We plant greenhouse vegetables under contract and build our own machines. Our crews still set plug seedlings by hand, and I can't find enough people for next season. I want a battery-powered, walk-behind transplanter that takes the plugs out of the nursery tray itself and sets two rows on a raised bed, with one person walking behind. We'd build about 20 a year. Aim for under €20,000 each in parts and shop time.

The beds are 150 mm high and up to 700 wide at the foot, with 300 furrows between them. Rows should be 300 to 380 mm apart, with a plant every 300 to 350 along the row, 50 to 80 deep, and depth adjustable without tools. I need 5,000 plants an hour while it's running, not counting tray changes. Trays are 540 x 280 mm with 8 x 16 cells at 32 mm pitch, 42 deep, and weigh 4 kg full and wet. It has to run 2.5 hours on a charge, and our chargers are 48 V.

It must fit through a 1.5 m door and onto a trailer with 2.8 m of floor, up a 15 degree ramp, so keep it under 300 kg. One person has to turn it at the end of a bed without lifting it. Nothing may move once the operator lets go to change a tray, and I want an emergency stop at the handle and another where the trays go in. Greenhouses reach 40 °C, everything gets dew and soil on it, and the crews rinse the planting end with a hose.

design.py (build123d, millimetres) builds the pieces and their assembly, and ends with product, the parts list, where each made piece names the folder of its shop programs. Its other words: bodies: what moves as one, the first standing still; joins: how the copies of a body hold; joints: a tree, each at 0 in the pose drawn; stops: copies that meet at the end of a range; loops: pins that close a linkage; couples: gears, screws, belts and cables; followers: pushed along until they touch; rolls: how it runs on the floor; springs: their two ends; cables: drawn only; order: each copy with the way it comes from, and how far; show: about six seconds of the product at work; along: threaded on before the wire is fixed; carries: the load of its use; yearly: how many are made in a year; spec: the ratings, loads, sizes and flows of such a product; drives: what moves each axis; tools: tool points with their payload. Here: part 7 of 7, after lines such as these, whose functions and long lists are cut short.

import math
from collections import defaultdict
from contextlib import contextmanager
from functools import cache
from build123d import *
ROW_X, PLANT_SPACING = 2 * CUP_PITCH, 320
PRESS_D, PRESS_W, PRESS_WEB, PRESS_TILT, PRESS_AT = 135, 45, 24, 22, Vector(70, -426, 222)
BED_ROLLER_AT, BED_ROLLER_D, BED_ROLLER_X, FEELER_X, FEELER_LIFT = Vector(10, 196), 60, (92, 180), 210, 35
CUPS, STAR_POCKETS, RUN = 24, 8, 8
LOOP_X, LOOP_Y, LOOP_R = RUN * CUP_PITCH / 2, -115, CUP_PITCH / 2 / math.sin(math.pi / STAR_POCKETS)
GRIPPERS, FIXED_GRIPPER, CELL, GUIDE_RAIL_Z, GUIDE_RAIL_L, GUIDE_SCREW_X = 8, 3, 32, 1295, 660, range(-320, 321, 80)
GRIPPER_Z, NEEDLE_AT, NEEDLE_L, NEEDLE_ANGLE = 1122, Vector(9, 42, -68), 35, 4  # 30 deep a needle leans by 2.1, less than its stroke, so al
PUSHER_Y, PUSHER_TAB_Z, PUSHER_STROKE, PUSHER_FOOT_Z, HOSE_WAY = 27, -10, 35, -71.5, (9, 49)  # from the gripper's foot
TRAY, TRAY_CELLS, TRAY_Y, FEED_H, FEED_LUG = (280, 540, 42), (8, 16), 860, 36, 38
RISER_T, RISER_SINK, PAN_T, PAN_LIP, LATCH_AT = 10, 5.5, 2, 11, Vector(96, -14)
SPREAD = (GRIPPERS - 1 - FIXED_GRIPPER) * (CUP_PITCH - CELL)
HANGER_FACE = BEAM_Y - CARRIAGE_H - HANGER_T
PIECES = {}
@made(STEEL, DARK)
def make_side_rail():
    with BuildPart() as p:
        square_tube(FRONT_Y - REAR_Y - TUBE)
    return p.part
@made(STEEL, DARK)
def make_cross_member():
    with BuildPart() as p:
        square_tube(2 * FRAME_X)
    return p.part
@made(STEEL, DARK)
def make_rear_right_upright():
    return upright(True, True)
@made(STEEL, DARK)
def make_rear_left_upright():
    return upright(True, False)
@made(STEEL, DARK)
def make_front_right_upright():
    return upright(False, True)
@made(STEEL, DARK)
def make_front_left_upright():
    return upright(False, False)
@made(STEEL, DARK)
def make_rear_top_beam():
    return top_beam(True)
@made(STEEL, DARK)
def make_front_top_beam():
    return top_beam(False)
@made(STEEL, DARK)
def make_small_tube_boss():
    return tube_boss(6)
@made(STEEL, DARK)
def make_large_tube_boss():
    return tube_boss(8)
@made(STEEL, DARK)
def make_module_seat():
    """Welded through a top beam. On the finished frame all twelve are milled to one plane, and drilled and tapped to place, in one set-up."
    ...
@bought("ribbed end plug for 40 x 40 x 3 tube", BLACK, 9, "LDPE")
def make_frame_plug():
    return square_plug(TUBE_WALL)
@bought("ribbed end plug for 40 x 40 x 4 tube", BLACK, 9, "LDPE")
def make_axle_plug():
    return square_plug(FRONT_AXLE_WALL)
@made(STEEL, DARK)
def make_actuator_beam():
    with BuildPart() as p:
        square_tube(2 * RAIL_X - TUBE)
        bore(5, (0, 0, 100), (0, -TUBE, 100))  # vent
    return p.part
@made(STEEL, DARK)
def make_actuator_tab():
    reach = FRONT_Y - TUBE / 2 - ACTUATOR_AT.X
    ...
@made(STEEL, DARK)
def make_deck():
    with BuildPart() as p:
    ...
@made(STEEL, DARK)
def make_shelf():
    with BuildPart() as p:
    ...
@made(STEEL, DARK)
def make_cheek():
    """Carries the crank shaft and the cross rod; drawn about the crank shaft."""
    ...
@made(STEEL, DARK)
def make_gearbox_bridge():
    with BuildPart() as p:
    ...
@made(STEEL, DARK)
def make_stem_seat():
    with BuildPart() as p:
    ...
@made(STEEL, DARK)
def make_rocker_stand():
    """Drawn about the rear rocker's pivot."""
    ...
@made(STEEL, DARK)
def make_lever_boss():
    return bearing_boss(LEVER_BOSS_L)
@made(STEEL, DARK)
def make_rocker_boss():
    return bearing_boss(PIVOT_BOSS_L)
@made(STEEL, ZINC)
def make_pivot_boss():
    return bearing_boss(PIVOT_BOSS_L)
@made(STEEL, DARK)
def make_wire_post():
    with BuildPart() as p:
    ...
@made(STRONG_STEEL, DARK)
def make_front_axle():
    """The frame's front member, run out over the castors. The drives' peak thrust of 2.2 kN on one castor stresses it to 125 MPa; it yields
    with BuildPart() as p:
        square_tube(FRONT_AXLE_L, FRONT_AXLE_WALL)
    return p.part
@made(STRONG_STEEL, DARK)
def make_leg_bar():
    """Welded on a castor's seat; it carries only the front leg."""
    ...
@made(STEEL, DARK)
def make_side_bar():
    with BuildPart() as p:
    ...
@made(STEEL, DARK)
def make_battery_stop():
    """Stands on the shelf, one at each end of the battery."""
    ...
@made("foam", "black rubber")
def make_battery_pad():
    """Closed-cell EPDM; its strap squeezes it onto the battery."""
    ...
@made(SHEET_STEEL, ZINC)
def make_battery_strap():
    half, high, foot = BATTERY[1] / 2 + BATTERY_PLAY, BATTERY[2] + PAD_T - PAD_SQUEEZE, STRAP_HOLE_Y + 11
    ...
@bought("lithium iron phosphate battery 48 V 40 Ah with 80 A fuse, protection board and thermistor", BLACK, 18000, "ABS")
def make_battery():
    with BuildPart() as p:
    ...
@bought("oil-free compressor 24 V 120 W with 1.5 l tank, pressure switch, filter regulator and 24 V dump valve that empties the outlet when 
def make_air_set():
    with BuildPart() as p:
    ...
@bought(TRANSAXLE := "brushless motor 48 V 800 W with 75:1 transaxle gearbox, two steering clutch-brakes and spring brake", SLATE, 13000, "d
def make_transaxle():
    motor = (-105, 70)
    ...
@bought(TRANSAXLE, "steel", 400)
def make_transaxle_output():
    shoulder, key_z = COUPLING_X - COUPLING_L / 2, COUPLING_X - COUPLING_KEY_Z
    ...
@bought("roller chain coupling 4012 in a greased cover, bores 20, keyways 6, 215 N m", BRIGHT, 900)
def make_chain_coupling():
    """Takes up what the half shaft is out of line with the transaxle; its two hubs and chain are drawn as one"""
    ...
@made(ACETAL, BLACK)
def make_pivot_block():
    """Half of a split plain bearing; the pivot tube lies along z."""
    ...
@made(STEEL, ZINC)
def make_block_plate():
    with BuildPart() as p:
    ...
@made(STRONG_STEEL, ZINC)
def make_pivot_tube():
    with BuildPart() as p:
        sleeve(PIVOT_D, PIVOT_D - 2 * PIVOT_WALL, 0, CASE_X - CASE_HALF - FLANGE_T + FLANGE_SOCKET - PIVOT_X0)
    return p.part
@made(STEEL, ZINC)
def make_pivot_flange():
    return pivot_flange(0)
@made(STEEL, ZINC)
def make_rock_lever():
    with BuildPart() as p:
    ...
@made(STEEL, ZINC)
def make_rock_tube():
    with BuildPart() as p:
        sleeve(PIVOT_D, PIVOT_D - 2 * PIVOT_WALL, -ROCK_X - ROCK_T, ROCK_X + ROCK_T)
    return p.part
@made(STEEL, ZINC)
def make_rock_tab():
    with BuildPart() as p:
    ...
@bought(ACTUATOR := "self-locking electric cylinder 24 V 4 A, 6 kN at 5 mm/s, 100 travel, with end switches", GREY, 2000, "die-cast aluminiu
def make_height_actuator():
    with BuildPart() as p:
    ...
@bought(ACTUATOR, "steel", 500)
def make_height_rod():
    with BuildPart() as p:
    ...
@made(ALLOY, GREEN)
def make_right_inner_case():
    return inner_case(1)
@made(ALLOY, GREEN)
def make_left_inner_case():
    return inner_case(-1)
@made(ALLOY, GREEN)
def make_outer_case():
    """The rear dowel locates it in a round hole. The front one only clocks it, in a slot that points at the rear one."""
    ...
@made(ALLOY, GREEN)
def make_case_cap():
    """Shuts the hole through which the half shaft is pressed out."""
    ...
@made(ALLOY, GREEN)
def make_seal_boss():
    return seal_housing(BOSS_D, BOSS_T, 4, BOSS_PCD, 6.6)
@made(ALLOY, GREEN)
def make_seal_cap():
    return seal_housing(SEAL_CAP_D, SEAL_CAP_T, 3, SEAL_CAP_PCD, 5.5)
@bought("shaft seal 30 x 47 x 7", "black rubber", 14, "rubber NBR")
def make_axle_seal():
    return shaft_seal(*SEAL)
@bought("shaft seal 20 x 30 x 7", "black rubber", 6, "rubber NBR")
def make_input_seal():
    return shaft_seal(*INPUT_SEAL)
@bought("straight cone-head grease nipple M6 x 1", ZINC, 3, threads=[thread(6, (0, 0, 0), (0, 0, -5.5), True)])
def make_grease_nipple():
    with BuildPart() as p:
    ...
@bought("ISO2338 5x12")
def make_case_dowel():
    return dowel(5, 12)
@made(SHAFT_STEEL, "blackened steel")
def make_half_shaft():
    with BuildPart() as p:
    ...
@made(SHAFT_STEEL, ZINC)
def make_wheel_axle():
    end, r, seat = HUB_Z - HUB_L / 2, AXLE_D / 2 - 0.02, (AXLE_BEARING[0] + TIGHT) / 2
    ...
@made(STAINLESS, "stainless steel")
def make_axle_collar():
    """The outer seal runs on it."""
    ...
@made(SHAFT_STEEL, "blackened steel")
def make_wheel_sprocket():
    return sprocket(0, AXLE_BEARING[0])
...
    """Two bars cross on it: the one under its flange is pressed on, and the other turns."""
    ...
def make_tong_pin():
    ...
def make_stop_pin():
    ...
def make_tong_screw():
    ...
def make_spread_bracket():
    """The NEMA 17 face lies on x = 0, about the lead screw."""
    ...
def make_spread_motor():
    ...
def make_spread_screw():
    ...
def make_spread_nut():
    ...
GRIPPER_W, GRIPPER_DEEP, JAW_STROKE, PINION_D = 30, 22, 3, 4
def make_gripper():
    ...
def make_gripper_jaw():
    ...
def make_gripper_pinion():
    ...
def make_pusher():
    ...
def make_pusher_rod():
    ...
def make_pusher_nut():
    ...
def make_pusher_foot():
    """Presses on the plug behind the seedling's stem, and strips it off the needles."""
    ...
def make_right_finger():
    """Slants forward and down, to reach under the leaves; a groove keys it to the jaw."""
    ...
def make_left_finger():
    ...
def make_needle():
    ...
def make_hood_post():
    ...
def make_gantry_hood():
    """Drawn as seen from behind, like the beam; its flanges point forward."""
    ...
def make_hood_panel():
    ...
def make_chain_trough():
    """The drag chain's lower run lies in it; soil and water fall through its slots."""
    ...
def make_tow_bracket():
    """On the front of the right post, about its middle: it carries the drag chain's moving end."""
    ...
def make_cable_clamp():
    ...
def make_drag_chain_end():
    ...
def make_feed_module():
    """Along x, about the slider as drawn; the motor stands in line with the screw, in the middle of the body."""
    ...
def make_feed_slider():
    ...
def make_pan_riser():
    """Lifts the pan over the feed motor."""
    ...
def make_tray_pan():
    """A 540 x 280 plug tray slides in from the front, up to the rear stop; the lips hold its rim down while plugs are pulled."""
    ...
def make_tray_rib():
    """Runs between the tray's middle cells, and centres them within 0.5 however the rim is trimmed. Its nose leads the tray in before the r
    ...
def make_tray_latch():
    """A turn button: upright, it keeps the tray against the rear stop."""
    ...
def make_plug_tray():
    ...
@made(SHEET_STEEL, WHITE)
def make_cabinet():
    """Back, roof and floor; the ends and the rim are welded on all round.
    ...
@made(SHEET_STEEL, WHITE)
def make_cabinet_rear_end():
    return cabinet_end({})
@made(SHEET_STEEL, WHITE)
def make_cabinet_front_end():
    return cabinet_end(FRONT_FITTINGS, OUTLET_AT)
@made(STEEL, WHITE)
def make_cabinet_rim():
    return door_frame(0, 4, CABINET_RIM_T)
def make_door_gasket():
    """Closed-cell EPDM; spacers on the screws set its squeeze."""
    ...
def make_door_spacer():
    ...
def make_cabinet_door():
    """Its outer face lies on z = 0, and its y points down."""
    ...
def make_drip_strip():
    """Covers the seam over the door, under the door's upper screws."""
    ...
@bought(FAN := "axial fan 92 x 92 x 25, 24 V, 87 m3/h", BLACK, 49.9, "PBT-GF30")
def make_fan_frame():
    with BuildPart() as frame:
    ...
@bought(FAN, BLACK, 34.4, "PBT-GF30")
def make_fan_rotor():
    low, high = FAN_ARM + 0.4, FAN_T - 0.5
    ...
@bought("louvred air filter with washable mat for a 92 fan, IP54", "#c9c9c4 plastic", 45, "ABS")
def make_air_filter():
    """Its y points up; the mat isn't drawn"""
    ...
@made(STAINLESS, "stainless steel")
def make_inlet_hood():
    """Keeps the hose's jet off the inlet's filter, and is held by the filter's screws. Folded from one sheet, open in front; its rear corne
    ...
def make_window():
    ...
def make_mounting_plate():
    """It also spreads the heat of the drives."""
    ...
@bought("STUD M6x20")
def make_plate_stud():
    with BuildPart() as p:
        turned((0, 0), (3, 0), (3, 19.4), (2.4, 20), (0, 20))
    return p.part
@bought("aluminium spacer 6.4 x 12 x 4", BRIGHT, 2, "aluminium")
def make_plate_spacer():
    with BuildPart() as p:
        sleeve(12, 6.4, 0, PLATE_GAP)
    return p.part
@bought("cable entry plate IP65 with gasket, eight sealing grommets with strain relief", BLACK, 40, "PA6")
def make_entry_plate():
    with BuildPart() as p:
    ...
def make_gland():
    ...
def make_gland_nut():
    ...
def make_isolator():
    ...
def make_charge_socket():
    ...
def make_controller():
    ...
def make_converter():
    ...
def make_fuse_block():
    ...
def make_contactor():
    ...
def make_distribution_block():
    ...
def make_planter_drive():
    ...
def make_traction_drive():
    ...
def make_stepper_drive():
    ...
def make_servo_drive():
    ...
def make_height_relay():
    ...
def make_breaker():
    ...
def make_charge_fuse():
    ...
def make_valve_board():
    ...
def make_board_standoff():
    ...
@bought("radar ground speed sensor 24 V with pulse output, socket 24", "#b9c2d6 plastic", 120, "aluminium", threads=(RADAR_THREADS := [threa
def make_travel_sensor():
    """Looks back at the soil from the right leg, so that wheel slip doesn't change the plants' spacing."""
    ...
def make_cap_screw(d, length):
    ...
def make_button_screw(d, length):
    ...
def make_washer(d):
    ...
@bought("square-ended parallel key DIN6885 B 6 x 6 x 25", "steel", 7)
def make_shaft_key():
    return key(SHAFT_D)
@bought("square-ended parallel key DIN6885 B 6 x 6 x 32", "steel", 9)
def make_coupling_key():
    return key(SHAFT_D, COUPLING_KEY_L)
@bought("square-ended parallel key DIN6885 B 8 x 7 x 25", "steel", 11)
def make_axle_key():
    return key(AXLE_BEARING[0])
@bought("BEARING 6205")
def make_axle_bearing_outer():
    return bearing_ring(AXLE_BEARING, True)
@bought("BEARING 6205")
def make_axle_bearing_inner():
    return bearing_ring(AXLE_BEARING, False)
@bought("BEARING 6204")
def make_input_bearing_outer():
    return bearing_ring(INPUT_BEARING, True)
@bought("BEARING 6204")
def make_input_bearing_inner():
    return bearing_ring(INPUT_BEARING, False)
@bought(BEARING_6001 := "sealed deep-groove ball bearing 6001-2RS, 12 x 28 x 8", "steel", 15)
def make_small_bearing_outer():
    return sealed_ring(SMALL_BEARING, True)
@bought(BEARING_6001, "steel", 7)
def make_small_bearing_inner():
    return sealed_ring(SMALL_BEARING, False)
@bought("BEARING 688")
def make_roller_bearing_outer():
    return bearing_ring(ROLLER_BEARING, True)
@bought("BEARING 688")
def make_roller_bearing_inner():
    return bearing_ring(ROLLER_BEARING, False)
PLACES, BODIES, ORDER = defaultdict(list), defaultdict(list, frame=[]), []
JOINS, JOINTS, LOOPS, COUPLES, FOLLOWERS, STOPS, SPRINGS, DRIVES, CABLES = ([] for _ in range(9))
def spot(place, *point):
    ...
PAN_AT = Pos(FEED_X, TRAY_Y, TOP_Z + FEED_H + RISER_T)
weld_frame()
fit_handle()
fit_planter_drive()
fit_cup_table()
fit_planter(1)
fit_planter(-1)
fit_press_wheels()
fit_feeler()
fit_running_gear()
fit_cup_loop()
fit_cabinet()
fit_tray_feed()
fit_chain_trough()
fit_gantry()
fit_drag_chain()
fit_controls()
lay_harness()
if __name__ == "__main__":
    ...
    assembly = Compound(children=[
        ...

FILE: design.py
        *[place * make_mounting_plate() for place in PLACES["Mounting plate"]],  # Mounting plate
        *[place * make_controller() for place in PLACES["Controller"]],  # Controller
        *[place * make_fuse_block() for place in PLACES["Fuse block"]],  # Fuse block
        *[place * make_converter() for place in PLACES["Converter"]],  # Converter
        *[place * make_distribution_block() for place in PLACES["Distribution block"]],  # Distribution block
        *[place * make_contactor() for place in PLACES["Contactor"]],  # Contactor
        *[place * make_planter_drive() for place in PLACES["Planter drive"]],  # Planter drive
        *[place * make_traction_drive() for place in PLACES["Traction drive"]],  # Traction drive
        *[place * make_stepper_drive() for place in PLACES["Stepper drive"]],  # Stepper drive
        *[place * make_servo_drive() for place in PLACES["Servo drive"]],  # Servo drive
        *[place * make_height_relay() for place in PLACES["Height relay"]],  # Height relay
        *[place * make_breaker() for place in PLACES["Breaker"]],  # Breaker
        *[place * make_charge_fuse() for place in PLACES["Charge fuse"]],  # Charge fuse
        *[place * make_button_screw(4, 8) for place in PLACES["Button screw M4x8"]],  # Button screw M4x8
        *[place * make_board_standoff() for place in PLACES["Board standoff"]],  # Board standoff
        *[place * make_valve_board() for place in PLACES["Valve board"]],  # Valve board
        *[place * make_button_screw(3, 6) for place in PLACES["Button screw M3x6"]],  # Button screw M3x6
        *[place * make_gland() for place in PLACES["Gland"]],  # Gland
        *[place * make_gland_nut() for place in PLACES["Gland nut"]],  # Gland nut
        *[place * make_stop_button() for place in PLACES["Stop button"]],  # Stop button
        *[place * make_large_panel_nut() for place in PLACES["Large panel nut"]],  # Large panel nut
        *[place * make_isolator() for place in PLACES["Isolator"]],  # Isolator
        *[place * make_charge_socket() for place in PLACES["Charge socket"]],  # Charge socket
        *[place * make_cabinet_door() for place in PLACES["Cabinet door"]],  # Cabinet door
        *[place * make_door_gasket() for place in PLACES["Door gasket"]],  # Door gasket
        *[place * make_window() for place in PLACES["Window"]],  # Window
        *[place * make_door_spacer() for place in PLACES["Door spacer"]],  # Door spacer
        *[place * make_button_screw(4, 12) for place in PLACES["Button screw M4x12"]],  # Button screw M4x12
        *[place * make_drip_strip() for place in PLACES["Drip strip"]],  # Drip strip
        *[place * make_feed_module() for place in PLACES["Feed module"]],  # Feed module
        *[place * make_feed_slider() for place in PLACES["Feed slider"]],  # Feed slider
        *[place * make_pan_riser() for place in PLACES["Pan riser"]],  # Pan riser
        *[place * make_tray_pan() for place in PLACES["Tray pan"]],  # Tray pan
        *[place * make_tray_rib() for place in PLACES["Tray rib"]],  # Tray rib
        *[place * make_plug_tray() for place in PLACES["Plug tray"]],  # Plug tray
        *[place * make_tray_latch() for place in PLACES["Tray latch"]],  # Tray latch
        *[place * make_chain_trough() for place in PLACES["Chain trough"]],  # Chain trough
        *[place * make_drag_chain_end() for place in PLACES["Drag chain end"]],  # Drag chain end
        *[place * make_cap_screw(5, 30) for place in PLACES["Cap screw M5x30"]],  # Cap screw M5x30
        *[place * make_button_screw(6, 12) for place in PLACES["Button screw M6x12"]],  # Button screw M6x12
        *[place * make_transfer_module() for place in PLACES["Transfer module"]],  # Transfer module
        *[place * make_transfer_slider() for place in PLACES["Transfer slider"]],  # Transfer slider
        *[place * make_transfer_pulley() for place in PLACES["Transfer pulley"]],  # Transfer pulley
        *[place * make_coupling() for place in PLACES["Coupling"]],  # Coupling
        *[place * make_transfer_shaft() for place in PLACES["Transfer shaft"]],  # Transfer shaft
        *[place * make_transfer_servo() for place in PLACES["Transfer servo"]],  # Transfer servo
        *[place * make_transfer_servo_shaft() for place in PLACES["Transfer servo shaft"]],  # Transfer servo shaft
        *[place * make_transfer_encoder() for place in PLACES["Transfer encoder"]],  # Transfer encoder
        *[place * make_lift_module() for place in PLACES["Lift module"]],  # Lift module
        *[place * make_lift_slider() for place in PLACES["Lift slider"]],  # Lift slider
        *[place * make_lift_pulley() for place in PLACES["Lift pulley"]],  # Lift pulley
        *[place * make_post_foot() for place in PLACES["Post foot"]],  # Post foot
        *[place * make_cap_screw(5, 20) for place in PLACES["Cap screw M5x20"]],  # Cap screw M5x20
        *[place * make_lift_shaft() for place in PLACES["Lift shaft"]],  # Lift shaft
        *[place * make_lift_servo() for place in PLACES["Lift servo"]],  # Lift servo
        *[place * make_lift_servo_shaft() for place in PLACES["Lift servo shaft"]],  # Lift servo shaft
        *[place * make_motor_hood() for place in PLACES["Motor hood"]],  # Motor hood
        *[place * make_beam_arm() for place in PLACES["Beam arm"]],  # Beam arm
        *[place * make_beam() for place in PLACES["Beam"]],  # Beam
        *[place * make_stop_pin() for place in PLACES["Stop pin"]],  # Stop pin
        *[place * make_guide_rail() for place in PLACES["Guide rail"]],  # Guide rail
        *[place * make_carriage() for place in PLACES["Carriage"]],  # Carriage
        *[place * make_cap_screw(3, 8) for place in PLACES["Cap screw M3x8"]],  # Cap screw M3x8
        *[place * make_gripper() for place in PLACES["Gripper"]],  # Gripper
        *[place * make_gripper_jaw() for place in PLACES["Gripper jaw"]],  # Gripper jaw
        *[place * make_gripper_pinion() for place in PLACES["Gripper pinion"]],  # Gripper pinion
        *[place * make_gripper_hanger() for place in PLACES["Gripper hanger"]],  # Gripper hanger
        *[place * make_button_screw(3, 8) for place in PLACES["Button screw M3x8"]],  # Button screw M3x8
        *[place * make_pusher() for place in PLACES["Pusher"]],  # Pusher
        *[place * make_pusher_rod() for place in PLACES["Pusher rod"]],  # Pusher rod
        *[place * make_pusher_nut() for place in PLACES["Pusher nut"]],  # Pusher nut
        *[place * make_pusher_foot() for place in PLACES["Pusher foot"]],  # Pusher foot
        *[place * make_right_finger() for place in PLACES["Right finger"]],  # Right finger
        *[place * make_needle() for place in PLACES["Needle"]],  # Needle
        *[place * make_left_finger() for place in PLACES["Left finger"]],  # Left finger
        *[place * make_driven_hanger() for place in PLACES["Driven hanger"]],  # Driven hanger
        *[place * make_first_tong() for place in PLACES["First tong"]],  # First tong
        *[place * make_tong_bush() for place in PLACES["Tong bush"]],  # Tong bush
        *[place * make_tong() for place in PLACES["Tong"]],  # Tong
        *[place * make_last_tong() for place in PLACES["Last tong"]],  # Last tong
        *[place * make_washer(8) for place in PLACES["Washer M8"]],  # Washer M8
        *[place * make_tong_pin() for place in PLACES["Tong pin"]],  # Tong pin
        *[place * make_tong_screw() for place in PLACES["Tong screw"]],  # Tong screw
        *[place * make_spread_motor() for place in PLACES["Spread motor"]],  # Spread motor
        *[place * make_spread_screw() for place in PLACES["Spread screw"]],  # Spread screw
        *[place * make_spread_nut() for place in PLACES["Spread nut"]],  # Spread nut
        *[place * make_spread_bracket() for place in PLACES["Spread bracket"]],  # Spread bracket
        *[place * make_cap_screw(3, 6) for place in PLACES["Cap screw M3x6"]],  # Cap screw M3x6
        *[place * make_valve_block() for place in PLACES["Valve block"]],  # Valve block
        *[place * make_cap_screw(4, 20) for place in PLACES["Cap screw M4x20"]],  # Cap screw M4x20
        *[place * make_hood_post() for place in PLACES["Hood post"]],  # Hood post
        *[place * make_gantry_hood() for place in PLACES["Gantry hood"]],  # Gantry hood
        *[place * make_hood_panel() for place in PLACES["Hood panel"]],  # Hood panel
        *[place * make_tow_bracket() for place in PLACES["Tow bracket"]],  # Tow bracket
        *[place * make_cable_clamp() for place in PLACES["Cable clamp"]],  # Cable clamp
        *[place * make_cap_screw(5, 25) for place in PLACES["Cap screw M5x25"]],  # Cap screw M5x25
        *[place * make_tube_plug() for place in PLACES["Tube plug"]],  # Tube plug
        *[place * make_console_grommet() for place in PLACES["Console grommet"]],  # Console grommet
        *[place * make_gusset_grommet() for place in PLACES["Gusset grommet"]],  # Gusset grommet
        *[place * make_handle_grip() for place in PLACES["Handle grip"]],  # Handle grip
        *[place * make_hand_lever() for place in PLACES["Hand lever"]],  # Hand lever
        *[place * make_cap_screw(6, 35) for place in PLACES["Cap screw M6x35"]],  # Cap screw M6x35
        *[place * make_lever_unit() for place in PLACES["Lever unit"]],  # Lever unit
        *[place * make_lever_hub() for place in PLACES["Lever hub"]],  # Lever hub
        *[place * make_console() for place in PLACES["Console"]],  # Console
        *[place * make_speed_lever() for place in PLACES["Speed lever"]],  # Speed lever
        *[place * make_red_grip() for place in PLACES["Red grip"]],  # Red grip
        *[place * make_black_grip() for place in PLACES["Black grip"]],  # Black grip
        *[place * make_run_switch() for place in PLACES["Run switch"]],  # Run switch
        *[place * make_terminal_strip() for place in PLACES["Terminal strip"]],  # Terminal strip
        *[place * make_button_box() for place in PLACES["Button box"]],  # Button box
        *[place * make_display() for place in PLACES["Display"]],  # Display
        *[place * make_spacing_dial() for place in PLACES["Spacing dial"]],  # Spacing dial
        *[place * make_small_panel_nut() for place in PLACES["Small panel nut"]],  # Small panel nut
        *[place * make_push_button() for place in PLACES["Push button"]],  # Push button
    ])

GRIPS, PUSHERS = [[f"{name} {k + 1}" for k in range(GRIPPERS)] for name in ("grip", "pusher")]
NEEDLE_TIP = Vector(0, HANGER_FACE - GRIPPER_DEEP / 2 + NEEDLE_AT.Y, GRIPPER_Z + NEEDLE_AT.Z - NEEDLE_L)
PICK = TRAY_Y - 4 * CELL - (TRAY_CELLS[1] - 1) / 2 * CELL - NEEDLE_TIP.Y
DIP = PAN_AT.position.Z + PAN_T + TRAY[2] - 30 - NEEDLE_TIP.Z
DROP = LOOP_Y + LOOP_R - NEEDLE_TIP.Y
LOWERED = {"cases": -3, "feeler": 8, "right press arm": 4, "left press arm": 4}


def driven(way):
    """The wheels, rollers and cranks after so many mm along the row."""
    rollers = {j["name"]: -math.copysign(math.degrees(2 * way / (PRESS_D if "press" in j["name"] else BED_ROLLER_D)), j["axis"][0])
               for j in JOINTS if j["name"].endswith(("press wheel", "bed roller"))}
    return {"roll": way, "crank": 360 * way / PLANT_SPACING, **rollers}


product = {
    "name": "Two-row greenhouse seedling transplanter",
    "yearly": 20,

    "pieces": {name: PIECES[name] for name in PLACES},
    "bodies": BODIES,
    "joins": JOINS,
    "joints": JOINTS,
    "stops": STOPS,
    "loops": LOOPS,
    "couples": COUPLES,
    "followers": FOLLOWERS,
    "springs": SPRINGS,
    "drives": DRIVES,
    # Rails. 48 V, 58 A rated: battery, 40 Ah, with its 80 A fuse; plus and minus are two cores of 16 mm2, each through its own grommet. The plus passes the isolator
    #   in the cabinet's front, and both pass the 63 A breaker, which feeds the converter. The plus goes on through the contactor's first pole to the distribution block,
    #   the minus straight there (16 mm2); from there each drive has its own fuse and two cores.
    #   Charging, 15 A: 16 mm2 from ahead of the isolator and the breaker to the 20 A charge fuses, and 2.5 mm2 from these to the socket.
    #   24 V, 25 A (6 mm2): converter to fuse block 1 (controller, safety relay, fan, valve board) and to fuse block 2, whose plus passes the contactor's second pole;
    #   it has a channel and a lead for each stepper drive, the height cylinder and the compressor: 18 A in all.
    # Traction motor 21 A (45 A peak), its Hall sensors and brake: traction drive, 50 A fuse, 12 mm cable.
    # Planter motor 11 A (25 A peak) and encoder: planter drive, 30 A fuse, 10 mm cable.
    # Transfer servo 10 A (30 A peak), encoder and brake: servo drive 1, 30 A fuse, 10 mm cable.
    # Lift servo 6 A, encoder and brake: servo drive 2, 15 A fuse, 10 mm cable in the drag chain.
    # Cup motor 4 A with its encoder, and tray stepper 3 A with its home switch: stepper drives 1 and 2, 8 mm cables.
    # Spread stepper 2 A, which homes on its stop pin: stepper drive 3, 8 mm cable in the drag chain. Eight valves of 17 mA: valve board, 9 mm cable in the drag chain.
    # Height cylinder 4 A and compressor 5 A: relay module, 6 mm cables; the compressor's has two more cores for the dump valve. Bed, travel and cup sensors: controller inputs, a cable each.
    # The two stop buttons, on the console and on the cabinet, drop the safety relay and the contactor: the drives stop and all three brakes close.
    # The hold-to-run switch has its own 5 mm cable to the safety relay's second input: letting go brakes the drives, and 0.3 s later drops both poles.
    # Either input also drops the relay's undelayed output, and with it the dump valve, at once. The valve board stays live, and the controller holds the valves as they are.
    # Levers, dial, buttons and display: a lead each to the terminal strip in the button box, and an 8 mm cable from there to the controller.
    # Air, 5 bar: air set with its dump valve, 8 mm hose, valve block. Each valve works a pair of grippers, at 1.6 bar, or a pair of pushers through 4 mm tubes.
    "cables": CABLES,
    "order": ORDER,
    "rolls": {"along": [0, 1, 0], "wheels": [["right wheel", "Tyre-1"], ["left wheel", "Tyre-2"], ["right front wheel", "Front tyre-1"], ["left front wheel", "Front tyre-2"]]},
    "tools": [{"on": "Beam-1", "at": list(NEEDLE_TIP), "payload_kg": 0.4}, {"on": "Tray pan-1", "at": list(spot(PAN_AT, 0, 0, 25)), "payload_kg": 4}],
    "carries": [{"on": ["Tray pan-1"], "newtons": 40}],
    "spec": {"grams": 250000, "volts": 48, "watts": 700, "run_hours": 2.5},
    "show": [
        {"move": {**driven(320), **LOWERED, "tray feed": -4 * CELL, "transfer": PICK, "spread": -SPREAD}, "seconds": 2.4, "steady": True},
        {"move": {**driven(400), "lift": DIP}, "seconds": 0.6, "steady": True},
        {"move": {**driven(440), **dict.fromkeys(GRIPS, JAW_STROKE)}, "seconds": 0.3, "steady": True},
        {"move": {**driven(520), "lift": 15}, "seconds": 0.6, "steady": True},
        {"move": {**driven(840), **dict.fromkeys(LOWERED, 0), "transfer": DROP, "spread": 0, "cup loop": 360 / STAR_POCKETS, "tray feed": -5 * CELL}, "seconds": 2.4, "steady": True},
        {"move": {**driven(880), "lift": 0, **dict.fromkeys(GRIPS, 0), **dict.fromkeys(PUSHERS, PUSHER_STROKE)}, "seconds": 0.3, "steady": True},
        {"move": {**driven(960), "transfer": 0, **dict.fromkeys(PUSHERS, 0)}, "seconds": 0.6, "steady": True},
    ],
}
